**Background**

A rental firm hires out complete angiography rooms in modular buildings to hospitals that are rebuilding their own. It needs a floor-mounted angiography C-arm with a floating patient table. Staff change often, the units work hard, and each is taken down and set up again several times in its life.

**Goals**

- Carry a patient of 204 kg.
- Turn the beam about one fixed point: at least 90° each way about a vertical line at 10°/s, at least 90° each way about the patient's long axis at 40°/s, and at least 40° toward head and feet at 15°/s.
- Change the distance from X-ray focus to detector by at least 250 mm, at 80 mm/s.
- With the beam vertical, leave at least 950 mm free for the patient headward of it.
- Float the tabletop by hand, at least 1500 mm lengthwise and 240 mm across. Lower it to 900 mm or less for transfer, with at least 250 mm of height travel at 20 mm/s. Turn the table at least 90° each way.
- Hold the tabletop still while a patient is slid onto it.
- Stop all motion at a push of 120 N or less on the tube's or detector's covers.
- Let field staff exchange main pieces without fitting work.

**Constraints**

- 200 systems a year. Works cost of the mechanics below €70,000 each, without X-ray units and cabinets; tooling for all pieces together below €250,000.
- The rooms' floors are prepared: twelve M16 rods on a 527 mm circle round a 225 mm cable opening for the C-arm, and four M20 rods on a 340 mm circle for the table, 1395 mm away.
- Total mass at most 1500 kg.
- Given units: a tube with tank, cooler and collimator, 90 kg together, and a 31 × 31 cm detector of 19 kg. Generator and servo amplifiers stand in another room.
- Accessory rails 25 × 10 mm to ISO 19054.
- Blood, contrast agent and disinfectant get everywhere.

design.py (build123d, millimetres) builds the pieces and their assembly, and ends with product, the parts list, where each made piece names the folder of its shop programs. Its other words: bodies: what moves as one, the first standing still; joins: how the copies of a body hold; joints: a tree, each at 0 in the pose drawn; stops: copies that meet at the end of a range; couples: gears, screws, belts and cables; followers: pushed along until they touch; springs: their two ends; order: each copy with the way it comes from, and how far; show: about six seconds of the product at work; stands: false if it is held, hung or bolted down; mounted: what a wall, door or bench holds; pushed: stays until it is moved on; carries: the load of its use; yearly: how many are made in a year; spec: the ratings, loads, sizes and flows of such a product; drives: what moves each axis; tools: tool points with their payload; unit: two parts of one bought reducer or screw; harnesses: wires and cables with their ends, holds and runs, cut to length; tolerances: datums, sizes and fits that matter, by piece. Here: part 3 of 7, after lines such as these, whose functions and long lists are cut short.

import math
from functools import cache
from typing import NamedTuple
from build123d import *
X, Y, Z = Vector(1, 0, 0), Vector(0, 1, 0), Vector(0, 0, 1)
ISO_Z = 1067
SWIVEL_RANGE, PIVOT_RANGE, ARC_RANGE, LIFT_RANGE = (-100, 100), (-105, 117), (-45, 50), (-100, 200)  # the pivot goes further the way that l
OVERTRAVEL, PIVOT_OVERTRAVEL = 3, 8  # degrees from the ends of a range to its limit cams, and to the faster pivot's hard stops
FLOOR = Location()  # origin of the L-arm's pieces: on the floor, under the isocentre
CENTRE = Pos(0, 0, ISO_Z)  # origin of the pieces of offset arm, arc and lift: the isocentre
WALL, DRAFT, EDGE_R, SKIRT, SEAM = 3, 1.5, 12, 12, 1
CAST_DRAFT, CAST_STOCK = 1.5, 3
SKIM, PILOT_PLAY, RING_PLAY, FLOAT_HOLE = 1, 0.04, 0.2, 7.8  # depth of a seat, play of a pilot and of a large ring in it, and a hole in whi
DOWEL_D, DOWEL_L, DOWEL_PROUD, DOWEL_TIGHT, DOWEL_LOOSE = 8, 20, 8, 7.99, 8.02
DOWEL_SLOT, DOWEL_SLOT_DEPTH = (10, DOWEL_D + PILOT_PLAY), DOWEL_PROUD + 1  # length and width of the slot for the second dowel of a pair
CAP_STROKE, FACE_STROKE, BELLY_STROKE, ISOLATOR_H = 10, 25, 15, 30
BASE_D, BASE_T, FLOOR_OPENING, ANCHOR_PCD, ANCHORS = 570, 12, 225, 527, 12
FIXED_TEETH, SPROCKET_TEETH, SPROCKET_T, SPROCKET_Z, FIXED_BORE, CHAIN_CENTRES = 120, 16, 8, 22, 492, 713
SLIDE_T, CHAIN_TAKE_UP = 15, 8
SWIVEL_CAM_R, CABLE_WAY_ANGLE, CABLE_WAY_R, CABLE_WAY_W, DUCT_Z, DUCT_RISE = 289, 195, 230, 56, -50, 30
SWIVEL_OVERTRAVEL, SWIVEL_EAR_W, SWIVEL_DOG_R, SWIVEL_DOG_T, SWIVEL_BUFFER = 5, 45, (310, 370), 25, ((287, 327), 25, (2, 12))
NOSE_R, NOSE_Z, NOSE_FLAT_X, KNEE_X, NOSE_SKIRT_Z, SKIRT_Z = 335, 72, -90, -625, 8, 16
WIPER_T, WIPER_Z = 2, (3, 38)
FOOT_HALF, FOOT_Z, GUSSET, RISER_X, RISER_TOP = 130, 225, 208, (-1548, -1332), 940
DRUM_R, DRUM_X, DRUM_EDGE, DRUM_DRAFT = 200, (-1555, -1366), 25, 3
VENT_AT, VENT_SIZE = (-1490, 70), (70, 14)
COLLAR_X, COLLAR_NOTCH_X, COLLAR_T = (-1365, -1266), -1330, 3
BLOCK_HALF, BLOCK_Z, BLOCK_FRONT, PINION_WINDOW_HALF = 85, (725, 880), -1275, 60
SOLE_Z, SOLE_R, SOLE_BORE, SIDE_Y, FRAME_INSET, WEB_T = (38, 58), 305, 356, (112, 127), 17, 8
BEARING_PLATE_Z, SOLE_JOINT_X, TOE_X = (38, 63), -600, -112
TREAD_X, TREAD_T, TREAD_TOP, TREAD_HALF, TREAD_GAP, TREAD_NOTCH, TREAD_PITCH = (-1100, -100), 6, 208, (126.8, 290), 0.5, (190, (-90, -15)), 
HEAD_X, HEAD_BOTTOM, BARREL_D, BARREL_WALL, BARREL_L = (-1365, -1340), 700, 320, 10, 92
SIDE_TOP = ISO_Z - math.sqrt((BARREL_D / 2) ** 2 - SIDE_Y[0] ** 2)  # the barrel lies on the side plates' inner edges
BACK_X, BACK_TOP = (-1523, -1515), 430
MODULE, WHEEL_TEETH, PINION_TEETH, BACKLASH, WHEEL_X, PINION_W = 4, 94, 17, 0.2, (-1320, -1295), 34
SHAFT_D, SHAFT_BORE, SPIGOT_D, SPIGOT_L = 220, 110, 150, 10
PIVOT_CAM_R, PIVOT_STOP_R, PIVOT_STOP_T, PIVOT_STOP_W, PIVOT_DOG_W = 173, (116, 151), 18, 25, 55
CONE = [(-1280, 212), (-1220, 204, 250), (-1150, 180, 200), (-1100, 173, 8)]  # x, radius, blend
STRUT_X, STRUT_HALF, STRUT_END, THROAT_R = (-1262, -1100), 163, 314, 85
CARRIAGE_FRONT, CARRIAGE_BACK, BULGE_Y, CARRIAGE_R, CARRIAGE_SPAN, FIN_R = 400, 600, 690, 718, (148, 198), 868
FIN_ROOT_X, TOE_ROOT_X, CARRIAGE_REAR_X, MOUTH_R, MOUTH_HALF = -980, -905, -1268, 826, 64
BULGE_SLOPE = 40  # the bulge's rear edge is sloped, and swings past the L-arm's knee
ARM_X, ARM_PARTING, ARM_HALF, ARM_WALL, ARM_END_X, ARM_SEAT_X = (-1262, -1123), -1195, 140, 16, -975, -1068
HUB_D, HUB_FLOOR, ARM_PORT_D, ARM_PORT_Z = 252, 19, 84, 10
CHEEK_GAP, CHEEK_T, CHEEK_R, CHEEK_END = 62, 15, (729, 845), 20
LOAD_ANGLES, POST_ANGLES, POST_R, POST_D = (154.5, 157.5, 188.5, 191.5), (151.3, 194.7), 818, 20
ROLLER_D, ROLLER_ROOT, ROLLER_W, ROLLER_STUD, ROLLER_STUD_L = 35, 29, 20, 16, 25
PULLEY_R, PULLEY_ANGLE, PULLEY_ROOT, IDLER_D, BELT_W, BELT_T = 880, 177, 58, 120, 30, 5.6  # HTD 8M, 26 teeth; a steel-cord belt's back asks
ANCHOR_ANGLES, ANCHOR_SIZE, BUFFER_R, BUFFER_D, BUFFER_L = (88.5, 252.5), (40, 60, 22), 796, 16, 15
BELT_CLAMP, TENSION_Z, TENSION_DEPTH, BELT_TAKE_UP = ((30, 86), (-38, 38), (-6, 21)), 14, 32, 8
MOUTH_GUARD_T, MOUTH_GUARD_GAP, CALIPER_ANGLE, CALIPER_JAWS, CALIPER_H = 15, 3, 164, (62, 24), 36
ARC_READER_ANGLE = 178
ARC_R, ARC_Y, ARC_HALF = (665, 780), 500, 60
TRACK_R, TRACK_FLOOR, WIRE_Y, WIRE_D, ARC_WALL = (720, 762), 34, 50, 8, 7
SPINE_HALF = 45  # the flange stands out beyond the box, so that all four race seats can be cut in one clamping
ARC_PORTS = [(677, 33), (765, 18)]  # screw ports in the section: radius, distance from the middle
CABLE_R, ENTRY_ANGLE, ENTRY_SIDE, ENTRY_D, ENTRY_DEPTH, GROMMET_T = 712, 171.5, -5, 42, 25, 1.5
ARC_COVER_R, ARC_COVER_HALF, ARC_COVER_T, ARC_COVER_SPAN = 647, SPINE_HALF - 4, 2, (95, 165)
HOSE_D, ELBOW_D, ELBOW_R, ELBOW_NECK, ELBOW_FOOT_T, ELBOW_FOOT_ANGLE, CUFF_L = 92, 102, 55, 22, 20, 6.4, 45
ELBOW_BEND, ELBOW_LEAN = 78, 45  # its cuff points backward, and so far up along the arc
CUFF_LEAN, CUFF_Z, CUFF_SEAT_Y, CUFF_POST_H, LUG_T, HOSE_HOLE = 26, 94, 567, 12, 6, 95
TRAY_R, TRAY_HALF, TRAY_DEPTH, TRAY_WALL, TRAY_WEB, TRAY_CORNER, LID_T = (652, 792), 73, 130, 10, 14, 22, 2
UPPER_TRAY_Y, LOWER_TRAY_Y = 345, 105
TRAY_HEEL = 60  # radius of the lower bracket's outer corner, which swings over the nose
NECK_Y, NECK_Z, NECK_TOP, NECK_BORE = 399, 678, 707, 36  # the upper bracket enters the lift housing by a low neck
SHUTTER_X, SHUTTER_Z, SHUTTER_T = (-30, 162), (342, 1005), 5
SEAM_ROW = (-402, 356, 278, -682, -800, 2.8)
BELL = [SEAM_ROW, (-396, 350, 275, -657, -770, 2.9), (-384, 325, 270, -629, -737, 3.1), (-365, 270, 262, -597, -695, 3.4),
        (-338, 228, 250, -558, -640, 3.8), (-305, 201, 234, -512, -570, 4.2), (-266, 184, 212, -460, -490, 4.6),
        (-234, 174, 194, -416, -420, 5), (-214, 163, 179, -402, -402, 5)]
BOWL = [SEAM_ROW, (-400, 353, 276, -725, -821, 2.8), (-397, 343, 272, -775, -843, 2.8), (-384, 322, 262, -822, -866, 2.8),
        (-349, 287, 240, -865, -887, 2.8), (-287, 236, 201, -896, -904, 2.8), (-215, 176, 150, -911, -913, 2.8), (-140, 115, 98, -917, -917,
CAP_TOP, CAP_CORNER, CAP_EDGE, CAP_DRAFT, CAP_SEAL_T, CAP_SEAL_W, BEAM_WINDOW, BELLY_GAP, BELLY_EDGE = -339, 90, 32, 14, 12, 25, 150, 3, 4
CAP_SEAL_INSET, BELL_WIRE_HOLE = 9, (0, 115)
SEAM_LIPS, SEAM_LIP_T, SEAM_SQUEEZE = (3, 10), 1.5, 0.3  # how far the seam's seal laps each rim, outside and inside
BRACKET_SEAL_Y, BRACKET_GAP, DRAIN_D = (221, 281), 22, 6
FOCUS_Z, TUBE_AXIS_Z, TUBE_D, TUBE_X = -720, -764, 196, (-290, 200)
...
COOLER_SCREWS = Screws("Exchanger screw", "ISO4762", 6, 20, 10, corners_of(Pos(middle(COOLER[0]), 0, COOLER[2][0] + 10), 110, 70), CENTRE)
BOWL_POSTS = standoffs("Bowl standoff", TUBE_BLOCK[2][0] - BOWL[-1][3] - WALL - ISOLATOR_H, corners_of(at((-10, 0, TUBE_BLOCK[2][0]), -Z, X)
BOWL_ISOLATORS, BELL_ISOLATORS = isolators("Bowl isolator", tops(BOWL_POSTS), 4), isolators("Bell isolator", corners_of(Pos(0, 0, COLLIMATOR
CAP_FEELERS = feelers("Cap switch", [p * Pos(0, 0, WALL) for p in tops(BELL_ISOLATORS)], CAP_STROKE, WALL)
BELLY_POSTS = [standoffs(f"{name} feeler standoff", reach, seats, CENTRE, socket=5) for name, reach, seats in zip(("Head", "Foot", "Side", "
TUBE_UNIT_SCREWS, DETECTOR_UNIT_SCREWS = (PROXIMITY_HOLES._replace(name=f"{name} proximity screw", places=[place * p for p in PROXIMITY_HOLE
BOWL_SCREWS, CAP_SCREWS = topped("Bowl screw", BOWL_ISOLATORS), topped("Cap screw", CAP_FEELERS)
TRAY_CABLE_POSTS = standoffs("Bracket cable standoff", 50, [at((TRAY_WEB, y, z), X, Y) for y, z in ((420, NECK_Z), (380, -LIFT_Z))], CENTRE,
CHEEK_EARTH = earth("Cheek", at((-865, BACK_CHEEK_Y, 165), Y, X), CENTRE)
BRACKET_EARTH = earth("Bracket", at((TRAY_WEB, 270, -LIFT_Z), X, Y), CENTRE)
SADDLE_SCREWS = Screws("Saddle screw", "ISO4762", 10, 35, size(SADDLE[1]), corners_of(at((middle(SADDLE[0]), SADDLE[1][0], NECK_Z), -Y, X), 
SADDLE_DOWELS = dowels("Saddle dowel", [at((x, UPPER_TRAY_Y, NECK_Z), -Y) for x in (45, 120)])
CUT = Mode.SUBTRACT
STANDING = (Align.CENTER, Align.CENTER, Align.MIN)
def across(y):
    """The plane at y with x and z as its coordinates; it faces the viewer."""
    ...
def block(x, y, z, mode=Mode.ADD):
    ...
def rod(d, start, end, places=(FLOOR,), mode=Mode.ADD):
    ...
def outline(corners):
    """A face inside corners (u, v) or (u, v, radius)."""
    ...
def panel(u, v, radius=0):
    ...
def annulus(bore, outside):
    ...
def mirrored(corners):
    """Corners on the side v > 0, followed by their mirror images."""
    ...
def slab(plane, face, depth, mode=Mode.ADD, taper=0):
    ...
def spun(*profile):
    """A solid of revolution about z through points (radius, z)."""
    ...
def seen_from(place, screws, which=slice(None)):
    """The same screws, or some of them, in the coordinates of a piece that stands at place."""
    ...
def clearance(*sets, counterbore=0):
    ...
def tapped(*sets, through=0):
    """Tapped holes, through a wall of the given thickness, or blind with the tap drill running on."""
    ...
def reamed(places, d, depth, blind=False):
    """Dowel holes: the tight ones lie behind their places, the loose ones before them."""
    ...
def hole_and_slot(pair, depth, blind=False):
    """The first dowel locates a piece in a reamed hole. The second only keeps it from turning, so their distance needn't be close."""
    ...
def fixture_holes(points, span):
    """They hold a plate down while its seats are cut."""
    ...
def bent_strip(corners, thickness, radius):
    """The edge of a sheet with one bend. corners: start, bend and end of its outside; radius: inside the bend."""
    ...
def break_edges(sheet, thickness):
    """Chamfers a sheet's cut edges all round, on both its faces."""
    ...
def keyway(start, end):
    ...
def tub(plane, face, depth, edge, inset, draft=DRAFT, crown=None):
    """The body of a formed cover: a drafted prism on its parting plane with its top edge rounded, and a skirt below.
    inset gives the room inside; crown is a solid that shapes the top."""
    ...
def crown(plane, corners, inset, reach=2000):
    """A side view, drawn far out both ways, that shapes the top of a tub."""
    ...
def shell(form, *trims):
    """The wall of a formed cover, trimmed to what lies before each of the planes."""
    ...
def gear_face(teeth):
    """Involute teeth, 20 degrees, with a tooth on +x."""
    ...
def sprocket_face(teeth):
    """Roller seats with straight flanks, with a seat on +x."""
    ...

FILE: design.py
def make_arc_brake():
    """Springs close its jaws on the two race wires of the arc's back flange, so it holds the arc without belt, clutch or gear."""
    (length, width), centre = CALIPER_JAWS, [Pos(-CALIPER_R, 0)]
    reach = CHEEK_GAP + CHEEK_T - WIRE_Y + 6
    with BuildPart() as part:
        block((-length / 2, length / 2), (-width / 2, width / 2), (-reach, 0))
        with Locations(*centre):
            add(spun(*((r, z) for r, zs in zip(beyond((TRACK_R[1], ARC_R[1]), WIRE_D / 2 + 0.03), ((0, -reach), (-reach, 0))) for z in zs)), mode=CUT)
        slab(Plane.XY, panel((-38, 38), (-31, 31), 6), CALIPER_SCREWS.grip)
        slab(Plane.XY, panel((-38, 38), (-17, 17), 6), CALIPER_H)
        clearance(seen_from(CALIPER_AT, CALIPER_SCREWS))
    return part.part


def make_end_washer():
    with BuildPart() as part:
        rod(WASHER_D, -WASHER_T, 0)
        clearance(seen_from(SWIVEL_END_SCREW.places[0], SWIVEL_END_SCREW))
    return part.part


def make_spacer(length):
    with BuildPart() as part:
        rod(SPACER_D, 0, length)
        chamfer(part.edges().filter_by(GeomType.CIRCLE), SPACER_CHAMFER)
        rod(CLEARANCE[8], 0, length, mode=CUT)
    return part.part


def make_sprocket_spacer():
    return make_spacer(SPROCKET_Z - BASE_T)


def make_rail_spacer():
    return make_spacer(SIDE_RAIL[1][0] - SIDE_BEAM[1][1])


def make_board(length, width, holes, hole_d):
    with BuildPart() as part:
        Box(length, width, BOARD_T, align=STANDING)
        rod(hole_d, 0, BOARD_T, holes, CUT)
    return part.part


def make_gantry_board():
    return make_board(*BOARD_SIZE, corners_of(FLOOR, *BOARD_HOLES), 3.2)


def make_table_board():
    return make_board(*BOARD_SIZE, corners_of(FLOOR, *BOARD_HOLES), 3.2)


# Floor joint and L-arm

BASE_SEAT = (FLOOR_RING.race - 4, FLOOR_RING.outside + RING_PLAY)
BEARING_PLATE_SEAT, BEARING_PLATE_FIXTURE = (FLOOR_RING.bore - RING_PLAY, FLOOR_RING.race + 4), [polar(260, 45 + 90 * k) for k in range(4)]


def make_base_plate():
    with BuildPart() as part:
        rod(BASE_D, 0, BASE_T)
        (_, tip), length, _ = SWIVEL_BUFFER
        face = SWIVEL_DOG_T / 2 + length
        for s, angle in zip((-1, 1), beyond(SWIVEL_RANGE, SWIVEL_OVERTRAVEL)):  # two ears under the chain are the swivel's hard stops
            corners = [(tip - 60, face, 0), (tip, face, 2), (tip - 10, face + SWIVEL_EAR_W, 10), (tip - 85, face + 2 * SWIVEL_EAR_W, 0)]
            slab(Plane.XY, outline([(*polar(r, 180 + angle, s * side), blend) for r, side, blend in corners]), BASE_T)
        rod(FLOOR_OPENING, 0, BASE_T, mode=CUT)
        slab(Plane.XY.offset(BASE_T), annulus(*BASE_SEAT), -SKIM, CUT)
        clearance(ANCHOR_RODS)
        tapped(FLOOR_OUTER_SCREWS, SPROCKET_SCREWS, through=BASE_T)
    return part.part


def make_swivel_dog():
    """It hangs under the L-arm between the chain's strands, and its toe reaches under the fixed sprocket to the base plate's ears."""
    (inner, outer), ((toe, _), _, (low, high)) = SWIVEL_DOG_R, SWIVEL_BUFFER
    corners = [(-toe, low), (-toe, high + 6), (-inner, high + 6, 3), (-inner, SOLE_Z[0]), (-outer, SOLE_Z[0]), (-outer, low, 8)]
    with BuildPart() as part:
        slab(across(SWIVEL_DOG_T / 2), outline(corners), SWIVEL_DOG_T)
        tapped(SWIVEL_DOG_SCREWS)
    return part.part


def make_fixed_sprocket():
    with BuildPart() as part:
        with BuildSketch(Plane.XY.offset(SPROCKET_Z)):
            add(sprocket_face(FIXED_TEETH))
            Circle(FIXED_BORE / 2, mode=CUT)
            with PolarLocations(ANCHOR_PCD / 2 - 15, ANCHORS, 15):
                SlotCenterToCenter(30, 34, mode=CUT)  # room for the anchor nuts
        extrude(amount=SPROCKET_T)
        clearance(SPROCKET_SCREWS)
        tapped(SWIVEL_CAMS, through=SPROCKET_T)
    return part.part


def nose_plan(radius, half, knee, past=0):
    """Half the plan of a round nose whose flanks run to the foot's half width at the knee, and on past it."""
    slope = math.tan(math.asin(radius / math.hypot(knee, half)) - math.atan2(half, -knee))
    return [(knee - past, half - past * slope, 30), (radius, half + (radius - knee) * slope, radius)]


def make_bearing_plate():
    """The L-arm's nose. Its seat on the floor bearing is cut after welding, and pilots in the inner ring."""
    (x, half, _), nose = nose_plan(SOLE_R, SIDE_Y[1], SOLE_JOINT_X)
    plane, thickness = Plane.XY.offset(BEARING_PLATE_Z[0]), size(BEARING_PLATE_Z)
    with BuildPart() as part:
        with BuildSketch(plane):
            add(outline(mirrored([(x, half), nose])))
            Circle(SOLE_BORE / 2, mode=CUT)
            with Locations(polar(CABLE_WAY_R / 2, CABLE_WAY_ANGLE)):  # way of the cables, between two screws
                SlotCenterToCenter(CABLE_WAY_R, CABLE_WAY_W, CABLE_WAY_ANGLE, mode=CUT)
        extrude(amount=thickness)
        slab(plane, annulus(*BEARING_PLATE_SEAT), 2 * SKIM, CUT)
        fixture_holes(BEARING_PLATE_FIXTURE, BEARING_PLATE_Z)
        clearance(SOLE_SCREWS, SWIVEL_DOG_SCREWS)
        tapped(SWIVEL_SWITCH, through=thickness)
        tapped(NOSE_SCREWS, seen_from(FLOOR, SOLE_MOUNTS, slice(1)))
    return part.part


def make_sole_plate():
    with BuildPart() as part:
        with BuildSketch(Plane.XY.offset(SOLE_Z[0])):
            add(panel((RISER_X[0] + FRAME_INSET, SOLE_JOINT_X), (-SIDE_Y[1], SIDE_Y[1])))
            with Locations((-CHAIN_CENTRES, 0)):
                SlotCenterToCenter(CHAIN_TAKE_UP, 56, mode=CUT)
        extrude(amount=size(SOLE_Z))
        tapped(SLIDE_SCREWS, FOOT_EARTH, SOLE_MOUNTS, through=size(SOLE_Z))
    return part.part


TREAD_FLARE = 30  # from the tread plate's bend to where it widens


def make_tread_plate():
    """It closes the foot to a box against twisting, and bears whoever steps on the nose cover."""
    (narrow, wide), (depth, notch), bend, end = TREAD_HALF, TREAD_NOTCH, TREAD_FLAT.position, (TREAD_SLANT * Pos(TREAD_FLARE, 0)).position
    with BuildPart() as part:
        slab(across(narrow), bent_strip([(TREAD_X[0], TREAD_TOP), (bend.X, bend.Z), (end.X, end.Z)], TREAD_T, 2 * TREAD_T), 2 * narrow)
        with BuildSketch(Plane(TREAD_SLANT)):
            add(outline(mirrored([(TREAD_FLARE, narrow), (TREAD_SLANT_L, wide)])))
            add(panel((TREAD_SLANT_L - depth, TREAD_SLANT_L), notch), mode=CUT)  # way of the cables
        extrude(amount=-TREAD_T)
        clearance(TREAD_SCREWS)
    return part.part


def make_nose_packer():
    """It bridges the well of the cable wrap under the flat of the nose cover, so that a foot there bears on steel."""
    with BuildPart() as part:
        rod(2 * SOLE_R - 6, BEARING_PLATE_Z[1], NOSE_Z - WALL)
        split(bisect_by=Plane.YZ.offset(NOSE_FLAT_X + 30), keep=Keep.TOP)
        clearance(NOSE_SCREWS)
    return part.part


def make_drive_slide():
    """It carries the swivel's gearmotor, and is drawn back along its slots to tension the chain."""
    with BuildPart() as part:
        slab(Plane(SWIVEL_DRIVE.place), panel((-102, 102), (-52, 84), 8), -SLIDE_T)
        rod(PILOT_SEAT, -SLIDE_T, 0, [SWIVEL_DRIVE.place], CUT)
        with BuildSketch(Plane.XY.offset(SWIVEL_DRIVE.place.position.Z)):
            with Locations(*[(p.position.X, p.position.Y) for p in SLIDE_SCREWS.places]):
                SlotCenterToCenter(CHAIN_TAKE_UP, CLEARANCE[SLIDE_SCREWS.d])
        extrude(amount=-SLIDE_T, mode=CUT)
        tapped(SWIVEL_DRIVE_SCREWS, through=SLIDE_T)
    return part.part


def frame_knee(inset):
    """The two corners of the gusset between foot and riser, inset from the covers."""
    slide = inset * math.tan(math.radians(22.5))
    return (RISER_X[1] + GUSSET - slide, FOOT_Z - inset), (RISER_X[1] - inset, FOOT_Z + GUSSET - slide)


def make_side_plate():
    """Its toe runs on over the floor bearing."""
    back, front, (low, high) = RISER_X[0] + FRAME_INSET, RISER_X[1] - FRAME_INSET, frame_knee(FRAME_INSET)
    ridge = (TREAD_FLAT.position.X - TREAD_T * math.tan(math.radians(NOSE_SLOPE / 2)), TREAD_TOP - TREAD_T)
    toe = (TOE_X, ridge[1] - (TOE_X - ridge[0]) * math.tan(math.radians(NOSE_SLOPE)))
    with BuildPart() as part:
        corners = [(back, SOLE_Z[1]), (SOLE_JOINT_X, SOLE_Z[1]), (SOLE_JOINT_X, BEARING_PLATE_Z[1]), (TOE_X, BEARING_PLATE_Z[1]), toe, (*ridge, 60),
                   (low[0] + low[1] - ridge[1], ridge[1], 40), (*high, 40), (front, SIDE_TOP), (back, SIDE_TOP, 25)]
        slab(across(-SIDE_Y[0]), outline(corners), size(SIDE_Y))
        tapped(NEAR_SIDE_SCREWS, RISER_MOUNTS, through=size(SIDE_Y))
        tapped(TREAD_SCREWS)
    return part.part

def web_line():
    """The middle of the front web's sheet, from the foot up to the head plate."""
    inset = FRAME_INSET + 8 + WEB_T / 2
    low, high = frame_knee(inset)
    return [(low[0] + 70, low[1]), (*low, 2 * WEB_T), (*high, 2 * WEB_T), (high[0], HEAD_BOTTOM)]


def make_front_web():
    with BuildPart() as part:
        with BuildSketch(across(SIDE_Y[0])):
            with BuildLine():
                for side in (-1, 1):
                    low, high = frame_knee(FRAME_INSET + 8 + (1 + side) * WEB_T / 2)
                    FilletPolyline((web_line()[0][0], low[1]), low, high, (high[0], HEAD_BOTTOM), radius=2 * WEB_T + side * WEB_T / 2)
                (x0, z0), *_, (x1, z1) = web_line()
                Line((x0, z0 - WEB_T / 2), (x0, z0 + WEB_T / 2))
                Line((x1 - WEB_T / 2, z1), (x1 + WEB_T / 2, z1))
            make_face()
        extrude(amount=2 * SIDE_Y[0])
    return part.part


def make_back_web():
    with BuildPart() as part:
        slab(Plane.YZ.offset(BACK_X[0]), panel((-SIDE_Y[0], SIDE_Y[0]), (SOLE_Z[1], BACK_TOP)), WEB_T)
        slab(Plane.YZ.offset(BACK_X[0]), panel((-80, 80), (90, 230), 30), WEB_T, CUT)  # hand hole
        tapped(GANTRY_BOARD_POSTS, through=WEB_T)
    return part.part


def make_head_plate(stock=0):
    """The pilots of bearing and gearbox are cut in one set-up after welding, and fix the gears' centre distance."""
    with BuildPart() as part:
        with BuildSketch(Plane.YZ.offset(HEAD_X[0])):
            with Locations((0, ISO_Z)):
                Circle(DRUM_R)
            add(panel((-DRUM_R, DRUM_R), (0, SIDE_TOP)), mode=CUT)
            add(panel((-SIDE_Y[0], SIDE_Y[0]), (HEAD_BOTTOM, ISO_Z)))
            with Locations((0, ISO_Z)):
                Circle(PIVOT_RING.race / 2 + 3, mode=CUT)
            with Locations((0, PINION_Z)):
                Circle((PILOT_D + PILOT_PLAY) / 2 - stock, mode=CUT)
        extrude(amount=size(HEAD_X))
        rod(PIVOT_RING.outside + RING_PLAY, 0, SKIM, [PIVOT_RING_AT], CUT)
        tapped(PIVOT_RING_SCREWS, PIVOT_DRIVE_SCREWS, PIVOT_SWITCH, through=size(HEAD_X))
        tapped(BLOCK_POSTS, seen_from(CENTRE.inverse(), COLLAR_SCREWS))
    return part.part


def make_barrel():
    """A ring of pipe that stiffens the head plate round the pivot bearing, and hands the gantry's moment to the side plates."""
    with BuildPart() as part:
        rod(BARREL_D, 0, BARREL_L)
        rod(BARREL_D - 2 * BARREL_WALL, 0, BARREL_L, mode=CUT)
        tapped(seen_from(BARREL_AT, DRUM_POSTS))
    return part.part


def shaft_profile():
    """The pivot shaft's outside from its rear end: a spigot in the bearing, the body, and a spigot in wheel and offset arm."""
    rear, body, front = PIVOT_RING.bore / 2 - 0.02, SHAFT_D / 2, SPIGOT_D / 2 - 0.06
    shoulder, end = PIVOT_SEAT_X - WHEEL_X[0], PIVOT_SEAT_X - WHEEL_X[1] - SPIGOT_L
    return [(rear - 1, SPIGOT_L), (rear, SPIGOT_L - 1), (rear, 0), (body - 1, 0), (body, -1), (body, shoulder + 1), (body - 1, shoulder),
            (front, shoulder), (front, end + 1), (front - 1, end)]


def make_pivot_shaft():
    profile = shaft_profile()
    with BuildPart() as part:
        add(spun((SHAFT_BORE / 2, profile[0][1]), *profile, (SHAFT_BORE / 2, profile[-1][1])))
        clearance(seen_from(PIVOT_RING_AT, HUB_SCREWS))
    return part.part


def make_pivot_wheel():
    with BuildPart() as part:
        extrude(gear_face(WHEEL_TEETH), amount=size(WHEEL_X), dir=Z)
        rod(SPIGOT_D, 0, size(WHEEL_X), mode=CUT)
        clearance(seen_from(WHEEL_AT, HUB_SCREWS))
        tapped(seen_from(WHEEL_AT, PIVOT_CAMS))
        clearance(seen_from(WHEEL_AT, PIVOT_DOG_SCREWS))
    return part.part


def make_pivot_stop():
    with BuildPart() as part:
        block(PIVOT_STOP_R, (-PIVOT_STOP_W / 2, PIVOT_STOP_W / 2), (0, PIVOT_STOP_T))
    return part.part


def make_pivot_dog():
    with BuildPart() as part:
        block(PIVOT_STOP_R, (-PIVOT_DOG_W / 2, PIVOT_DOG_W / 2), (0, PIVOT_STOP_T))
        tapped(seen_from(PIVOT_DOG_AT, PIVOT_DOG_SCREWS), through=PIVOT_STOP_T)
    return part.part


def make_pivot_buffer():
    with BuildPart() as part:
        block(PIVOT_STOP_R, (-BUFFER_L / 2, BUFFER_L / 2), (0, PIVOT_STOP_T - 2))
    return part.part


def make_pivot_pinion():
    with BuildPart() as part:
        extrude(gear_face(PINION_TEETH).rotate(Axis.Z, 180), amount=PINION_W, dir=Z)
        keyway(0, PINION_W)
    return part.part


@cache
def nose_form(inset):
    slope, back = math.tan(math.radians(NOSE_SLOPE)), KNEE_X - 150
    side_view = [(back, -100), (NOSE_R + 50, -100), (NOSE_R + 50, NOSE_Z), (NOSE_FLAT_X, NOSE_Z, 500), (back, NOSE_Z + slope * (NOSE_FLAT_X - back))]
    plan = outline(mirrored(nose_plan(NOSE_R, FOOT_HALF + 5, KNEE_X, 50)))
    return tub(Plane.XY.offset(NOSE_SKIRT_Z), plan, FOOT_Z + 50, 10, inset, 1.2, crown(Plane.XZ, side_view, inset))


def make_nose_cover():
    with BuildPart() as part:
        shell(nose_form, Plane.XY.offset(NOSE_SKIRT_Z), Plane.YZ.offset(KNEE_X + SEAM))
        clearance(NOSE_SCREWS)
    return part.part


@cache
def side_form(inset):
    (back, front), (low, high), past = RISER_X, frame_knee(0), 30
    corners = [(back, SKIRT_Z - past, 20), (KNEE_X + past, SKIRT_Z - past, 20), (KNEE_X + past, FOOT_Z, 20), (*low, 15), (*high, 15),
               (front, RISER_TOP + past, 20), (back, RISER_TOP + past, 20)]
    return tub(Plane.XZ, outline(corners), FOOT_HALF, EDGE_R, inset)


def pinion_window():
    return panel((RISER_X[1] - 15, RISER_X[1] + 10), (BLOCK_Z[0] + 25, BLOCK_Z[1] - 5))


def stop_notch():
    """Room for the pivot's stops, behind the collar."""
    return panel((RISER_X[1] - 20, RISER_X[1] + 15), (RISER_TOP - 12, RISER_TOP + 20), 11)


@cache
def make_near_side_cover():
    with BuildPart() as part:
        shell(side_form, across(-SEAM / 2), Plane.XY.offset(SKIRT_Z + 8), -Plane.YZ.offset(KNEE_X), -Plane.XY.offset(RISER_TOP))
        slab(Plane.XZ, pinion_window(), PINION_WINDOW_HALF, CUT)
        slab(Plane.XZ, stop_notch(), SIDE_Y[0], CUT)
        clearance(NEAR_SIDE_SCREWS)
    return part.part


def make_far_side_cover():
    with BuildPart() as part:
        add(make_near_side_cover().mirror(Plane.XZ))
    return part.part


def make_floor_wiper():
    """A strip inside each side cover's hem; it keeps toes and dirt from the chain."""
    with BuildPart() as part:
        slab(Plane.XZ, panel((RISER_X[0] + 20, KNEE_X - 2), WIPER_Z, 3), WIPER_T)
    return part.part


@cache
def drum_form(inset):
    return tub(-Plane.YZ.offset(DRUM_X[1]), Face(Wire.make_circle(DRUM_R)), size(DRUM_X), DRUM_EDGE, inset, DRUM_DRAFT)


def riser_window():
    return panel((RISER_X[0] - SEAM, DRUM_X[1] + 30), (-FOOT_HALF - SEAM, FOOT_HALF + SEAM), 11)


def drum_vents():
    (x, y), (length, width) = VENT_AT, VENT_SIZE
    return [panel((x - length / 2, x + length / 2), (s * y - width / 2, s * y + width / 2), width / 2 - 1) for s in (-1, 1)]


def make_drum_cover():
    with BuildPart() as part:
        shell(drum_form, -Plane.YZ.offset(DRUM_X[1]))
        slab(Plane.XY, riser_window(), -DRUM_R - 1, CUT)
        for vent in drum_vents():
            slab(Plane.XY, vent, DRUM_R, CUT)
        clearance(seen_from(CENTRE, DRUM_SCREWS))
    return part.part


def collar_angles():
    """From the top round to where a collar half starts, meets the riser and meets the pinion cover."""
    return 0.2, *(180 - math.degrees(math.asin((half + 2) / DRUM_R)) for half in (FOOT_HALF, BLOCK_HALF))


def make_near_collar():
    start, riser, end = collar_angles()
    with BuildPart() as part:
        for x, angle in ((COLLAR_X, riser), ((COLLAR_NOTCH_X, COLLAR_X[1]), end)):
            revolve((Plane.XZ * panel(x, (DRUM_R, DRUM_R + COLLAR_T))).rotate(Axis.X, start), Axis.X, angle - start)
        break_edges(part, COLLAR_T)
        clearance(seen_from(FLOOR, COLLAR_SCREWS, slice(2)))
    return part.part


def make_far_collar():
    with BuildPart() as part:
        add(make_near_collar().mirror(Plane.XZ))
    return part.part


@cache
def block_form(inset):
    return tub(Plane.YZ.offset(RISER_X[1]), panel((-BLOCK_HALF, BLOCK_HALF), (BLOCK_Z[0], BLOCK_Z[1] + 35), 28), BLOCK_FRONT - RISER_X[1], 18, inset, 3)


def make_pinion_cover():
    with BuildPart() as part:
        shell(block_form, Plane.YZ.offset(RISER_X[1] + 0.5), -Plane.XY.offset(BLOCK_Z[1]))
        clearance(BLOCK_SCREWS)
    return part.part


# Offset arm and carriage

def arm_growth(x):
    """How far the casting's walls stand out at the parting, beyond where they are at x."""
    return abs(x - ARM_PARTING) * math.tan(math.radians(CAST_DRAFT))


ARM_SIDE = CHEEK_GAP + CAST_STOCK + arm_growth(ARM_END_X)
ARM_MOUTH = ((ARC_Y - CHEEK_GAP + ARM_WALL, ARC_Y + CHEEK_GAP - ARM_WALL), (ARM_WALL + 4 - ARM_HALF, ARM_HALF - ARM_WALL - 4))
ARM_PORT_AT = at((ARM_PARTING, ARC_Y, ARM_PORT_Z), Y)


def arm_plan(half, back, corner):
    return outline(mirrored([(-half, half, half), (back, half, corner)]))


@cache
def arm_outside():
    """The offset arm as its pattern forms it: strut, carriage stub and hub, drafted both ways from the parting."""
    parting = Plane.YZ.offset(ARM_PARTING)
    with BuildPart() as part:
        plan = arm_plan(ARM_HALF, ARC_Y + ARM_SIDE, 24)
        slab(parting, plan, ARM_X[1] - ARM_PARTING, taper=CAST_DRAFT)
        extrude(-(parting * plan), amount=ARM_PARTING - ARM_X[0], taper=CAST_DRAFT)
        slab(parting, panel((ARC_Y - ARM_SIDE, ARC_Y + ARM_SIDE), (-ARM_HALF, ARM_HALF), 24), ARM_END_X - ARM_PARTING, taper=CAST_DRAFT)
        with Locations(at((ARM_X[0], 0, 0), -X)):
            Cone(HUB_D / 2 + 1, HUB_D / 2, ARM_X[0] - WHEEL_X[1] + CAST_STOCK, align=STANDING)
    return part.part


@cache
def arm_core(prints=0):
    """The hollow, open at the hub, at the carriage and at the hose port."""
    with BuildPart() as part:
        slab(Plane.YZ.offset(ARM_X[0] + ARM_WALL), arm_plan(ARM_HALF - ARM_WALL, ARC_Y + ARM_SIDE - ARM_WALL - 1, 14), size(ARM_X) - 2 * ARM_WALL)
        fillet(part.edges().group_by(Axis.X)[0] + part.edges().group_by(Axis.X)[-1], 8)
        slab(Plane.YZ.offset(ARM_PARTING), panel(*ARM_MOUTH, 12), ARM_END_X - ARM_PARTING + prints)
        hub = at((WHEEL_X[1], 0, 0), X)
        rod(HUB_D - 2 * ARM_WALL, HUB_FLOOR, 60, [hub])
        rod(SPIGOT_D - 2 * CAST_STOCK, -CAST_STOCK - prints, 60, [hub])
        rod(ARM_PORT_D, 0, ARM_SIDE + 1 + prints, [ARM_PORT_AT])
    return part.part


def make_offset_arm():
    with BuildPart() as part:
        add(arm_outside())
        add(arm_core(), mode=CUT)
        split(bisect_by=Plane.YZ.offset(WHEEL_X[1]), keep=Keep.TOP)
        block((ARM_X[0], ARM_PARTING + 2), (-ARM_HALF - 1, CAST_STOCK - ARM_HALF), (-ARM_HALF, ARM_HALF), CUT)  # flat where the gate was
        rod(SPIGOT_D, 0, HUB_FLOOR + 1, [at((WHEEL_X[1], 0, 0), X)], CUT)
        for s in (-1, 1):  # seats of the cheeks
            block((ARM_SEAT_X - 2, ARM_END_X), (ARC_Y + s * CHEEK_GAP, ARC_Y + s * (CHEEK_GAP + 20)), (-ARM_HALF, ARM_HALF), CUT)
        rod(16, 0, 10, HOSE_POSTS.places, CUT)
        reamed(CHEEK_DOWELS.places, DOWEL_TIGHT, ARM_WALL + 1)
        tapped(seen_from(CENTRE, HUB_SCREWS), FRONT_CHEEK_SCREWS, BACK_CHEEK_SCREWS, STRUT_POSTS, STRUT_LID_SCREWS, HOSE_POSTS, ARM_CABLE_POST, through=ARM_WALL + 6)
    return part.part


def cheek_plate(y, which):
    """The outline and the holes that both cheeks share; y is the plate's far face."""
    (top, low), (inner, outer), e = POST_ANGLES, CHEEK_R, CHEEK_END
    with BuildPart() as part:
        with BuildSketch(across(y)):
            add(outline([(ARM_SEAT_X, ARM_HALF - 5), (FIN_ROOT_X + 20, ARM_HALF - 5, 30), polar(outer + 10, top + 4), polar(outer, top, -e), polar(inner - 20, top, -e),
                         polar(inner - 20, low, e), polar(outer, low, e), (TOE_ROOT_X + 10, 5 - ARM_HALF, 30), (ARM_SEAT_X, 5 - ARM_HALF)]))
            Circle(inner, mode=CUT)
        extrude(amount=CHEEK_T)
        rod(ROLLER_STUD + 0.1, -CHEEK_T, 0, LOAD_ROLLERS[CHEEK_ROLLERS * which:CHEEK_ROLLERS * (which + 1)], CUT)
        hole_and_slot(CHEEK_DOWEL_PAIRS[which], CHEEK_T)
        tapped(MOUTH_GUARD_SCREWS)
    return part.part


def make_front_cheek():
    with BuildPart() as part:
        add(cheek_plate(ARC_Y - CHEEK_GAP, 0))
        clearance(FRONT_CHEEK_SCREWS, FRONT_POST_SCREWS, IDLER_SCREWS)
        tapped(FRONT_COVER_POSTS, through=CHEEK_T)
    return part.part


def make_back_cheek():
    with BuildPart() as part:
        add(cheek_plate(BACK_CHEEK_Y, 1))
        rod(PILOT_SEAT, -CHEEK_T, 0, [ARC_DRIVE.place], CUT)
        slab(Plane(CALIPER_AT), panel(*((-v / 2 - 1, v / 2 + 1) for v in CALIPER_JAWS), 2), -CHEEK_T, CUT)
        clearance(BACK_CHEEK_SCREWS, BACK_POST_SCREWS)
        tapped(ARC_DRIVE_SCREWS, CALIPER_SCREWS, IDLERS, ARC_SWITCH, ARC_READER, FIN_POSTS, BULGE_POSTS, CHEEK_MOUNT, CHEEK_EARTH, through=CHEEK_T)
    return part.part


def make_mouth_guard():
    """It follows the arc's back and reaches into both wheel channels, so that no finger is drawn in; the belt clamps strike its buffers."""
    gap, half = MOUTH_GUARD_GAP, CHEEK_GAP + CHEEK_T + 2
    under, over = beyond((TRACK_R[1], ARC_R[1]), WIRE_D / 2 + gap)
    with BuildPart() as part:
        slab(Plane.XY, outline(mirrored([(over, CHEEK_GAP, 2), (under, CHEEK_GAP, 2), (under, TRACK_FLOOR + 2 * gap, 2), (TRACK_R[0] + gap, TRACK_FLOOR + 2 * gap, 2),
                                         (TRACK_R[0] + gap, CHEEK_GAP), (CHEEK_R[0] + 2 * gap, CHEEK_GAP), (CHEEK_R[0] + 2 * gap, half), (CHEEK_R[1] - gap, half, 4)])), MOUTH_GUARD_T)
        clearance(MOUTH_GUARD_HOLES)
        tapped(BUFFER_HOLES, through=MOUTH_GUARD_T)
    return part.part


def make_cheek_post():
    """It ties the cheeks together."""
    with BuildPart() as part:
        rod(POST_D, -CHEEK_GAP, CHEEK_GAP)
        tapped(BACK_POST_SCREWS._replace(places=[at((0, 0, s * (CHEEK_GAP + CHEEK_T)), Z * s) for s in (-1, 1)]))
    return part.part


@cache
def strut_form(inset):
    with BuildPart() as part:
        flank = [(x - inset * (k in (0, len(CONE) - 1)), inset - r, *(b - inset for b in blend)) for k, (x, r, *blend) in enumerate(CONE)]
        revolve(outline([(flank[0][0], 0), *flank, (flank[-1][0], 0)]), Axis.X)
        add(tub(Plane.YZ.offset(STRUT_X[0]), panel((25, STRUT_END + 30), (-STRUT_HALF, STRUT_HALF), 22), size(STRUT_X), EDGE_R, inset))
    return part.part


def make_strut_cover():
    with BuildPart() as part:
        shell(strut_form, Plane.YZ.offset(STRUT_X[0] + SEAM / 2), across(STRUT_END))
        clearance(STRUT_SCREWS)
    return part.part


def make_strut_lid():
    with BuildPart() as part:
        with BuildSketch(Plane.YZ.offset(STRUT_X[0] - WALL)):
            add(panel((DRUM_R - 60, ARC_Y - SEAM), (-STRUT_HALF, STRUT_HALF), 3))
            Circle(DRUM_R + COLLAR_T + 3, mode=CUT)
        extrude(amount=WALL)
        clearance(STRUT_LID_SCREWS)
    return part.part


def carriage_corners(rear=CARRIAGE_REAR_X):
    """The carriage from the side: the strut's band, the fin above, the toe below, and the edge that follows the arc."""
    top, low = CARRIAGE_SPAN
    half, lead = (low - top) / 2 - 3, CARRIAGE_R * math.tan(math.radians(3))
    return [(rear, -STRUT_HALF - 2, 20), (TOE_ROOT_X - 20, -STRUT_HALF - 2, 110), (*polar(FIN_R, low), 30), (*polar(CARRIAGE_R, low - 3, lead), 20),
            (*polar(CARRIAGE_R / math.cos(math.radians(half)), middle(CARRIAGE_SPAN)), CARRIAGE_R), (*polar(CARRIAGE_R, top + 3, -lead), 20),
            (*polar(FIN_R + 8, top), 30), (*polar(FIN_R + 60, top + 11), 400), (FIN_ROOT_X, STRUT_HALF + 2, 40), (rear, STRUT_HALF + 2, 20)]


@cache
def carriage_front_form(inset):
    stub = STRUT_END - 45
    plan = [(-1400, ARC_Y + 100), (-1400, stub), (STRUT_X[1] - 1, stub, 25), (STRUT_X[1] + 3, CARRIAGE_FRONT, THROAT_R),
            (-500, CARRIAGE_FRONT), (-500, ARC_Y + 100)]
    return tub(across(ARC_Y), outline(carriage_corners(STRUT_X[0] - 30)), ARC_Y - stub + 10, EDGE_R, inset, crown=crown(Plane.XY, plan, inset))


@cache
def carriage_back_form(inset):
    end_view = [(ARC_Y - 100, -400), (BULGE_Y, -400), (BULGE_Y, 175, 80), (CARRIAGE_BACK, 305, 80), (CARRIAGE_BACK, 600), (ARC_Y - 100, 600)]
    slope = Plane((CARRIAGE_REAR_X + BULGE_SLOPE, BULGE_Y, 0), z_dir=X - Y).offset(inset)
    with BuildPart() as top:
        add(crown(Plane.YZ, end_view, inset))
        split(bisect_by=slope, keep=Keep.TOP)
        fillet(top.faces().filter_by(slope)[0].edges().sort_by(Axis.Y)[-1], 30 - inset)
    plane = Plane(origin=(0, ARC_Y, 0), x_dir=X, z_dir=Y)
    return tub(plane, outline([(x, -z, r) for x, z, r in carriage_corners()]), BULGE_Y - ARC_Y + 10, EDGE_R, inset, crown=top.part)


def arc_mouth():
    """The way of the arc, its belt and its buffers through the carriage covers."""
    rod(2 * MOUTH_R, -MOUTH_HALF, MOUTH_HALF, [at((0, ARC_Y, 0), Y)], CUT)


def make_front_carriage_cover():
    with BuildPart() as part:
        shell(carriage_front_form, across(ARC_Y - SEAM / 2), -across(STRUT_END + SEAM), Plane.YZ.offset(STRUT_X[0] + SEAM / 2))
        arc_mouth()
        clearance(FRONT_COVER_SCREWS)
    return part.part


HOSE_SLOT_X, HOSE_SLOT_L = (-1213, -1109), 118  # the cover comes off past the hose; a tongue on the cuff fills the slot


def hose_slot(inset=0):
    return panel(beyond(HOSE_SLOT_X, -inset), (STRUT_HALF - 18, STRUT_HALF + 16), 11)


def make_back_carriage_cover():
    with BuildPart() as part:
        shell(carriage_back_form, -across(ARC_Y))
        arc_mouth()
        rod(HOSE_HOLE - 0.1, CUFF_L - 10, 2.5 * CUFF_L, [ARM_CUFF_AT], CUT)
        slab(across(ARC_Y), hose_slot(), -HOSE_SLOT_L, CUT)
        clearance(FIN_SCREWS, BULGE_SCREWS)
    return part.part


def cuff_place():
    """Where the elbow's bend ends and its cuff begins."""
    return Rot(0, 0, ELBOW_LEAN) * Pos(ELBOW_R, 0, ELBOW_NECK) * Rot(0, ELBOW_BEND, 0) * Pos(-ELBOW_R, 0)


def make_arm_cuff():
    """It holds the hose just under the carriage's cover"""
    home = ARM_CUFF_AT.inverse()
    wall = Plane(home * Pos(0, ARC_Y, STRUT_HALF + 2) * Rot(-DRAFT, 0, 0))
    tongue = panel(beyond(HOSE_SLOT_X, -SEAM / 2), (SEAM, HOSE_SLOT_L - SEAM))
    with BuildPart() as part:
        rod(ELBOW_D, CUFF_L, 3 * CUFF_L)
        slab(wall, tongue, -2 * CUFF_L, Mode.INTERSECT)
        slab(wall, tongue, -WALL)
        rod(ELBOW_D, 0, CUFF_L)
        slab(across(LUG_T - ELBOW_D / 2), panel((-36, 36), (-25, CUFF_L - 5), 8), LUG_T)
        rod(HOSE_D, 0, 3 * CUFF_L, mode=CUT)
        clearance(seen_from(ARM_CUFF_AT, CUFF_SCREWS))
    return part.part


def make_arc_elbow():
    """It stands on the arc's inner face, and leads the hose up and away behind the arc."""
    centre = Axis((0, 0, ARC_R[0]), X)
    with BuildPart() as part:
        foot = Plane.XZ * panel((-ARC_HALF - ENTRY_SIDE, ARC_HALF - ENTRY_SIDE), (0, ELBOW_FOOT_T))
        revolve(foot.rotate(centre, -ELBOW_FOOT_ANGLE), centre, 2 * ELBOW_FOOT_ANGLE)
        for d, start, mode in ((ELBOW_D, LUG_T, Mode.ADD), (HOSE_D, -1, CUT)):
            rod(d, start, ELBOW_NECK, mode=mode)
            bend = Axis((*polar(ELBOW_R, ELBOW_LEAN), ELBOW_NECK), (*polar(0, ELBOW_LEAN, 1), 0))
            revolve(Face(Wire.make_circle(d / 2, Plane.XY.offset(ELBOW_NECK))), bend, ELBOW_BEND, mode=mode)
            rod(d, 0, CUFF_L, [cuff_place()], mode)
        clearance(seen_from(ENTRY_AT, ARC_ELBOW_SCREWS))
    return part.part


# Arc, end brackets and X-ray head

def arc_section(stock=0):
    """Radius across, distance from the middle plane up: a hollow box with a wheel channel in each side, and a flange with four seats for the race wires."""
    (inner, outer), (low, high), w = ARC_R, TRACK_R, ARC_WALL
    (port_r, port_y), _ = ARC_PORTS
    with BuildSketch() as sketch:
        add(outline(mirrored([(inner, SPINE_HALF - 4), (inner + 4, SPINE_HALF), (low, SPINE_HALF), (low, TRACK_FLOOR), (high, TRACK_FLOOR), (high, ARC_HALF), (outer, ARC_HALF)])))
        add(outline(mirrored([(inner + w, port_y - 12), (port_r + 12, port_y - 12), (port_r + 12, TRACK_FLOOR - w), (high - 10, TRACK_FLOOR - w)])), mode=CUT)
        with Locations(*[(r, s * WIRE_Y) for r in (high, outer) for s in (-1, 1)]):
            Circle(WIRE_D / 2 - stock, mode=CUT)
    return sketch.face()


def make_arc():
    with BuildPart() as part:
        revolve(Plane(origin=(0, ARC_Y, 0), x_dir=Z, z_dir=-X) * arc_section(), Axis((0, 0, 0), -Y), 180)
        rod(ENTRY_D, -ENTRY_DEPTH, 1, [ENTRY_AT], CUT)
        tapped(UPPER_TRAY_SCREWS, LOWER_TRAY_SCREWS, BELT_ANCHOR_SCREWS, BELT_CLAMP_SCREWS, ARC_ELBOW_SCREWS)
        reamed(ARC_DOWELS.places, DOWEL_TIGHT, DOWEL_L - DOWEL_PROUD + 1, blind=True)
        tapped(ARC_CAMS, ARC_COVER_SCREWS, through=ARC_WALL + 1)
    return part.part


def arc_cover_section():
    """A shallow channel, with a rib in its middle for the screws."""
    face, seat, half, t = ARC_COVER_R, ARC_R[0], ARC_COVER_HALF, ARC_COVER_T
    return outline(mirrored([(face, half, 3), (seat, half), (seat, half - t), (face + t, half - t), (face + t, 6), (seat, 6)]))


def make_arc_cover():
    with BuildPart() as part:
        start = on_arc(1, ARC_COVER_SPAN[0], 0)
        revolve(Plane(origin=(0, ARC_Y, 0), x_dir=start, z_dir=start.cross(Y)) * arc_cover_section(), Axis((0, 0, 0), -Y), size(ARC_COVER_SPAN))
        clearance(ARC_COVER_SCREWS, counterbore=0.1)
    return part.part


def make_grommet(hole, wall):
    r, t = hole / 2 - 0.05, GROMMET_T
    with BuildPart() as part:
        add(spun((r - t, -wall - t), (r, -wall - t), (r, 0), (r - t, 0, t - 0.2)))
    return part.part


def make_race_wire(radius):
    """It bears metal on metal in its half-round seat; a film of retaining compound only keeps it from creeping."""
    with BuildPart() as part:
        with BuildSketch(Plane.YZ):
            with Locations((0, radius)):
                Circle(WIRE_D / 2)
        revolve(axis=Axis((0, 0, 0), -Y), revolution_arc=180)
    return part.part


def make_outer_race():
    return make_race_wire(ARC_R[1])


def make_inner_race():
    return make_race_wire(TRACK_R[1])


def make_arc_scale():
    """It lies on the back of the arc's flange, so that the arc itself is measured, whatever belt and clutch do"""
    start, end = beyond([ARC_READER_ANGLE - a for a in reversed(ARC_RANGE)], 2 * OVERTRAVEL)
    with BuildPart() as part:
        section = panel(beyond((CALIPER_R, CALIPER_R), SCALE_W / 2), (ARC_Y + ARC_HALF, ARC_Y + ARC_HALF + SCALE_T))
        revolve(section.rotate(Axis.Y, -start), Axis((0, 0, 0), -Y), end - start)
    return part.part


def make_belt_anchor():
    """A screw through it draws the belt's lower clamp up, before the clamp's own four screws are tightened."""
    with BuildPart() as part:
        Box(*ANCHOR_SIZE, align=STANDING)
        clearance(BELT_ANCHOR_HOLES, TENSION_HOLE)
    return part.part

def make_belt_clamp():
    """Its two plates, and the seven teeth that they hold, are drawn as one block"""
    centre = [at((0, 0, -ARC_R[1]), Y)]
    with BuildPart() as part:
        block(*BELT_CLAMP)
        rod(2 * ARC_R[1], -ARC_HALF, ARC_HALF, centre, CUT)
        rod(2 * (ARC_R[1] + BELT_T), -BELT_W / 2, BELT_W / 2, centre, CUT)
        with BuildSketch(*map(Plane, BELT_CLAMP_HOLES)):
            SlotCenterToCenter(BELT_TAKE_UP, CLEARANCE[BELT_CLAMP_SCREWS.d])
        extrude(amount=-size(BELT_CLAMP[2]), mode=CUT)
        tapped(TENSION_HOLE, through=TENSION_DEPTH)
    return part.part


def tray_plan(up, front, inset=0, open_end=False):
    """An end bracket's rim, seen along x; up is 1 at the arc's top and -1 at its bottom."""
    grow, corner = RIM_GROWTH - inset, TRAY_CORNER - inset
    back, low, high = ARC_Y + TRAY_HALF + grow, up * (TRAY_R[0] - grow), up * (TRAY_R[1] + grow)
    step, neck = (NECK_Y + inset, NECK_TOP - inset) if inset else (NECK_Y - 2 - RIM_GROWTH, NECK_TOP + 2 + RIM_GROWTH)
    end = [(step, high, 8), (step, neck, 6), (front, neck, 8)] if up > 0 else [(front, high, 0 if open_end else 8)]
    return outline([(front, low, 0 if open_end else 8), (back, low, corner), (back, high, corner if up > 0 else TRAY_HEEL - inset), *end])


def tray_outside(up):
    """An end bracket as its pattern forms it, with stock on its seat and its end."""
    front = (UPPER_TRAY_Y if up > 0 else LOWER_TRAY_Y) - 2 - RIM_GROWTH
    with BuildPart() as part:
        extrude(-(Plane.YZ.offset(TRAY_DEPTH) * tray_plan(up, front, open_end=up < 0)), amount=TRAY_DEPTH + CAST_STOCK, taper=CAST_DRAFT)
    return part.part


def tray_core(up, prints=0):
    """Its trough, closed at the lift's end and open at the tube's."""
    mouth = Plane.YZ.offset(TRAY_DEPTH) * tray_plan(up, UPPER_TRAY_Y + 14 if up > 0 else LOWER_TRAY_Y - 25, TRAY_WALL)
    with BuildPart() as part:
        extrude(-mouth, amount=TRAY_DEPTH - TRAY_WEB - 2, taper=CAST_DRAFT)
        fillet(part.edges().group_by(Axis.X)[0], 4)
        if prints:
            extrude(mouth, amount=prints, taper=2 * CAST_DRAFT)
    return part.part


def tray_window(up):
    return panel((ARC_Y - 27, ARC_Y + 27), (up * (ARC_R[0] + ENTRY_DEPTH), up * (TRACK_R[1] - 14)), 12)


def tray_machining(up, *sets):
    """The seat on the arc's end, the cable window, and spot faces with their holes."""
    split(bisect_by=Plane.YZ, keep=Keep.TOP)
    slab(Plane.YZ, tray_window(up), TRAY_WEB + 3, CUT)
    post = seen_from(FLOOR, TRAY_CABLE_POSTS, slice(up < 0, 1 + (up < 0)))
    rod(20, 0, 20, [p for s in (*sets, post) for p in s.places], CUT)
    clearance(*sets)
    tapped(post, through=TRAY_WEB)
    hole_and_slot(ARC_DOWEL_PAIRS[up < 0], DOWEL_SLOT_DEPTH, blind=True)


def make_upper_bracket():
    with BuildPart() as part:
        add(tray_outside(1))
        add(tray_core(1), mode=CUT)
        tray_machining(1, UPPER_TRAY_SCREWS)
        split(bisect_by=-across(UPPER_TRAY_Y), keep=Keep.TOP)
        block((0, TRAY_DEPTH), (UPPER_TRAY_Y, NECK_Y), (NECK_TOP, TRAY_R[1] + 10), CUT)
        rod(NECK_BORE, 0, 22, [at((LIFT_CABLE_X, UPPER_TRAY_Y, NECK_Z), Y)], CUT)
        reamed(SADDLE_DOWELS.places, DOWEL_TIGHT, 22)
        tapped(SHUTTER_SCREWS, through=TRAY_WALL + 5)
        tapped(SADDLE_SCREWS, through=22)
        tapped(UPPER_LID_SCREWS)
    return part.part


COLLIMATOR_PORT = at((70, 208, -TRAY_R[0] - TRAY_WALL - 2), Z)


def make_lower_bracket():
    with BuildPart() as part:
        add(tray_outside(-1))
        add(tray_core(-1), mode=CUT)
        tray_machining(-1, LOWER_TRAY_SCREWS, TUBE_SCREWS)
        split(bisect_by=-across(LOWER_TRAY_Y), keep=Keep.TOP)
        rod(24, 0, 20, [COLLIMATOR_PORT], CUT)
        rod(20, 0, 20, BRACKET_EARTH.places, CUT)
        reamed(TUBE_DOWELS.places, DOWEL_TIGHT, TRAY_WEB + 3)
        tapped(BRACKET_EARTH, through=TRAY_WEB)
        tapped(LOWER_LID_SCREWS)
    return part.part


def make_upper_lid():
    with BuildPart() as part:
        slab(Plane.YZ.offset(TRAY_DEPTH), tray_plan(1, UPPER_TRAY_Y + 1), LID_T)
        block((TRAY_DEPTH, TRAY_DEPTH + LID_T), (UPPER_TRAY_Y, NECK_Y + SEAM), (NECK_TOP, TRAY_R[1] + 10), CUT)
        break_edges(part, LID_T)
        clearance(UPPER_LID_SCREWS)
    return part.part


def make_shutter():
    """It stays with the bracket, just behind the lift housing, and covers the housing's slot over the whole lift"""
    with BuildPart() as part:
        with BuildSketch(across(NECK_Y)):
            add(panel(SHUTTER_X, SHUTTER_Z, 40))
            add(panel((-2, TRAY_DEPTH + LID_T + 2), (TRAY_R[0] - RIM_GROWTH - 2, NECK_TOP + 2), 3), mode=CUT)
        extrude(amount=SHUTTER_T)
        break_edges(part, SHUTTER_T)
        clearance(SHUTTER_SCREWS)
    return part.part


def make_lower_lid():
    with BuildPart() as part:
        slab(Plane.YZ.offset(TRAY_DEPTH), tray_plan(-1, LOWER_TRAY_Y), LID_T)
        break_edges(part, LID_T)
        clearance(LOWER_LID_SCREWS)
    return part.part


TUBE_SOCKETS = {name: at((x, TUBE_BLOCK[1][1] + 10, z), Y) for name, x, z in (("power", 95, -745), ("control", 95, -692), ("flow", 52, -710), ("return", 52, -735))}


def make_xray_tube():
    with BuildPart() as part:
        axis = [at((0, 0, TUBE_AXIS_Z), X)]
        rod(TUBE_D, *TUBE_X, axis)
        fillet(part.edges().filter_by(GeomType.CIRCLE), 20)
        rod(120, TUBE_X[1], TUBE_X[1] + 60, axis)  # anode stator
        block(*TUBE_BLOCK)
        block((-25, 0), (TUBE_BLOCK[1][1], 210), (-TRAY_R[1], TUBE_BLOCK[2][1]))  # mounting lug
        block((-270, TUBE_BLOCK[0][0]), (-50, 50), (TUBE_AXIS_Z, TUBE_BLOCK[2][1]))  # seat of the heat exchanger
        for socket, d in zip(TUBE_SOCKETS.values(), (40, 23, 14, 14)):
            rod(d, -10, 0, [socket])
        rod(50, TUBE_BLOCK[2][1] - 30, TUBE_BLOCK[2][1], mode=CUT)  # beam port
        hole_and_slot(TUBE_DOWELS.places, DOWEL_PROUD + 2)
        tapped(TUBE_SCREWS, through=25)
        tapped(COLLIMATOR_SCREWS, BOWL_POSTS, BELLY_POSTS[3], TANK_SCREWS, COOLER_SCREWS)
    return part.part


def make_tank():
    with BuildPart() as part:
        slab(across(TANK[1][1]), panel(TANK[0], TANK[2], 20), size(TANK[1]))
        clearance(TANK_SCREWS, counterbore=size(TANK[1]))
    return part.part


def make_heat_exchanger():
    with BuildPart() as part:
        slab(Plane.XY.offset(COOLER[2][0]), panel(*COOLER[:2], 20), size(COOLER[2]))
        clearance(COOLER_SCREWS, counterbore=size(COOLER[2]))
    return part.part


COLLIMATOR_SOCKET = at((70, COLLIMATOR[1][1] + 10, -570), Y)


def make_collimator():
    with BuildPart() as part:
        (x, y, (bottom, top)) = COLLIMATOR
        slab(Plane.XY.offset(bottom), panel(x, y, 8), top - bottom)
        slab(Plane.XY.offset(bottom), panel(x, (-98, 98), 8), COLLIMATOR_SCREWS.grip)
        rod(12, -10, 0, [COLLIMATOR_SOCKET])
        block((-50, 50), (-50, 50), (FOCUS_Z + 200, top), CUT)  # the blades lie 200 mm from the focus
        clearance(COLLIMATOR_SCREWS)
        tapped(BELL_ISOLATORS, TUBE_UNIT_SCREWS, *BELLY_POSTS[:3])
    return part.part


def seam_height(x):
    x0, x1, _, z0, z1, _ = SEAM_ROW
    t = min(max((x - x0) / (x1 - x0), 0), 1)
    return z0 + (z1 - z0) * t * t * (3 - 2 * t)


def to_level(p, q, z):
    """The point at height z on the line through p and q."""
    return p + (q - p) * ((z - p.Z) / (q.Z - p.Z))


def belly_rings(rows, inset, around=40):
    """Wavy sections of the tube cover, from its seam to its flat end; the last three round the edge there."""
    for _ in range(2):  # each round halves the steps and eases the corners
        eased = [rows[0], *([(a + 6 * b + c) / 8 for a, b, c in zip(*rows[k - 1:k + 2])] for k in range(1, len(rows) - 1)), rows[-1]]
        halves = [[(a + b) / 2 for a, b in zip(*rows[k:k + 2])] for k in range(len(rows) - 1)]
        rows = [*(r for pair in zip(eased, halves) for r in pair), rows[-1]]

    def point(row, k):
        x0, x1, half, z0, z1, n = row
        c, s = polar(1, 360 * k / around)
        reach = (abs(c) ** n + abs(s) ** n) ** (-1 / n)
        t = (1 + c * reach) / 2
        return Vector(x0 + t * (x1 - x0), half * s * reach, z0 + (z1 - z0) * t * t * (3 - 2 * t))

    way, rings = math.copysign(1, rows[-1][3] - rows[0][3]), []
    for i in range(0, len(rows), 2):
        before, after = rows[max(i - 1, 0)], rows[min(i + 1, len(rows) - 1)]
        normals = [(point(rows[i], k + 0.1) - point(rows[i], k - 0.1)).cross(point(after, k) - point(before, k)).normalized() * way for k in range(around)]
        rings.append([point(rows[i], k) - normals[k] * inset for k in range(around)])
    rings[0] = [to_level(p, q, seam_height(p.X) + way * BELLY_GAP / 2) for p, q in zip(rings[0], rings[1])]
    radii = [BELLY_EDGE / math.tan(math.radians(n.get_angle(Z * way)) / 2) for n in normals]
    centres = [point(rows[-1], k) - (n + Z * way).normalized() * math.hypot(r, BELLY_EDGE) for k, (n, r) in enumerate(zip(normals, radii))]
    return rings[:-1] + [[c + (n * (2 - j) + Z * way * j).normalized() * (r - inset) for c, n, r in zip(centres, normals, radii)] for j in range(3)]


def closed(ring):
    return Wire([Edge.make_spline(ring, periodic=True, parameters=list(range(len(ring) + 1)))])


def belly_faces(wires):
    return [*Shell.make_loft(wires[:-2]).faces(), *Shell.make_loft(wires[-3:]).faces(), Face(wires[-1])]


def belly_wall(rows):
    outside, inside = ([closed(ring) for ring in belly_rings(rows, inset)] for inset in (0, WALL))
    return Solid(Shell([*belly_faces(outside), *belly_faces(inside), *Shell.make_loft([outside[0], inside[0]]).faces()]))


BRACKET_SECTION = ((0, TRAY_DEPTH + LID_T), (-TRAY_R[1], -TRAY_R[0]))
BRACKET_WINDOW = (beyond(BRACKET_SECTION[0], BRACKET_GAP), (200, SEAM_ROW[2] + 45), beyond(BRACKET_SECTION[1], BRACKET_GAP))


def make_seam_seal():
    """An H profile. Its web lies between the rims and its lips grip both walls, so that bell and bowl are tight and move as one."""
    web, (outer, inner), grip = BELLY_GAP / 2 - SEAM_SQUEEZE, SEAM_LIPS, SEAM_SQUEEZE
    half = [(grip - SEAM_LIP_T, outer), (grip, outer), (grip, web), (WALL - grip, web), (WALL - grip, inner), (WALL - grip + SEAM_LIP_T, inner), (WALL + SEAM_LIP_T, web)]

    def edge(rows, way, inset, height):
        return closed([to_level(p, q, seam_height(p.X) + way * height) for p, q in zip(*belly_rings(rows, inset)[:2])])

    edges = [*(edge(BELL, 1, *corner) for corner in half), *(edge(BOWL, -1, *corner) for corner in reversed(half))]
    with BuildPart() as part:
        add(Solid(Shell([face for k in range(len(edges)) for face in Shell.make_loft([edges[k - 1], edges[k]]).faces()])))
        block(*BRACKET_WINDOW, CUT)
    return part.part


def make_bracket_seal():
    """A soft sponge collar that closes the cover's window round the bracket, and leaves the cover free to give way"""
    x, _, z = BRACKET_WINDOW
    with BuildPart() as part:
        with BuildSketch(across(BRACKET_SEAL_Y[1])):
            add(panel(beyond(x, 1), beyond(z, 1)))
            add(panel(*BRACKET_SECTION), mode=CUT)
        extrude(amount=size(BRACKET_SEAL_Y))
    return part.part


def make_tube_bell():
    """Bell, bowl and cap float together on eight isolators: a push of about 90 N, from any side or from below, opens a belly switch."""
    with BuildPart() as part:
        add(belly_wall(BELL))
        block(*BRACKET_WINDOW, CUT)
        rod(BEAM_WINDOW, COLLIMATOR[2][1], CAP_TOP, mode=CUT)
        rod(CLEARANCE[12], COLLIMATOR[2][1], CAP_TOP, [Pos(*BELL_WIRE_HOLE)], CUT)
        clearance(CAP_FEELERS)
    return part.part


def make_tube_bowl():
    with BuildPart() as part:
        add(belly_wall(BOWL))
        block(*BRACKET_WINDOW, CUT)
        rod(DRAIN_D, -1, WALL + 1, [Pos(-10, 0, BOWL[-1][3])], CUT)
        clearance(BOWL_SCREWS)
    return part.part


CAP_Z = BELL[-1][3] + CAP_STROKE + SEAM


def cap_corners(inset=0):
    (x0, x1, half), inset = BELL[-1][:3], inset - 4
    return mirrored([(x, half - inset, CAP_CORNER - inset) for x in (x1 - inset, x0 + inset)])


@cache
def cap_form(inset):
    return tub(Plane.XY.offset(CAP_Z), outline(cap_corners(1)), CAP_TOP - CAP_Z, CAP_EDGE, inset, CAP_DRAFT)


def make_tube_cap():
    with BuildPart() as part:
        shell(cap_form, Plane.XY.offset(CAP_Z))
        clearance(CAP_SCREWS)
    return part.part


def make_cap_seal():
    """A dam against fluids; the cap's skirt passes outside it."""
    with BuildPart() as part:
        with BuildSketch(Plane.XY.offset(BELL[-1][3])):
            add(outline(cap_corners(CAP_SEAL_INSET)))
            add(outline(cap_corners(CAP_SEAL_W)), mode=CUT)
        extrude(amount=CAP_SEAL_T)
    return part.part


CAP_TAB_AT = Pos(-85, -3 - BELL[-1][2], CAP_Z) * Rot(-CAP_DRAFT, 0, 0) * at((0, -0.05, 17), -Y, X)


def make_cap_tab():
    with BuildPart() as part:
        slab(Plane.XY, outline(mirrored([(-36, 4, 3), (22, 4), (22, 9, 2), (38, 9, 2)])), WALL)
    return part.part
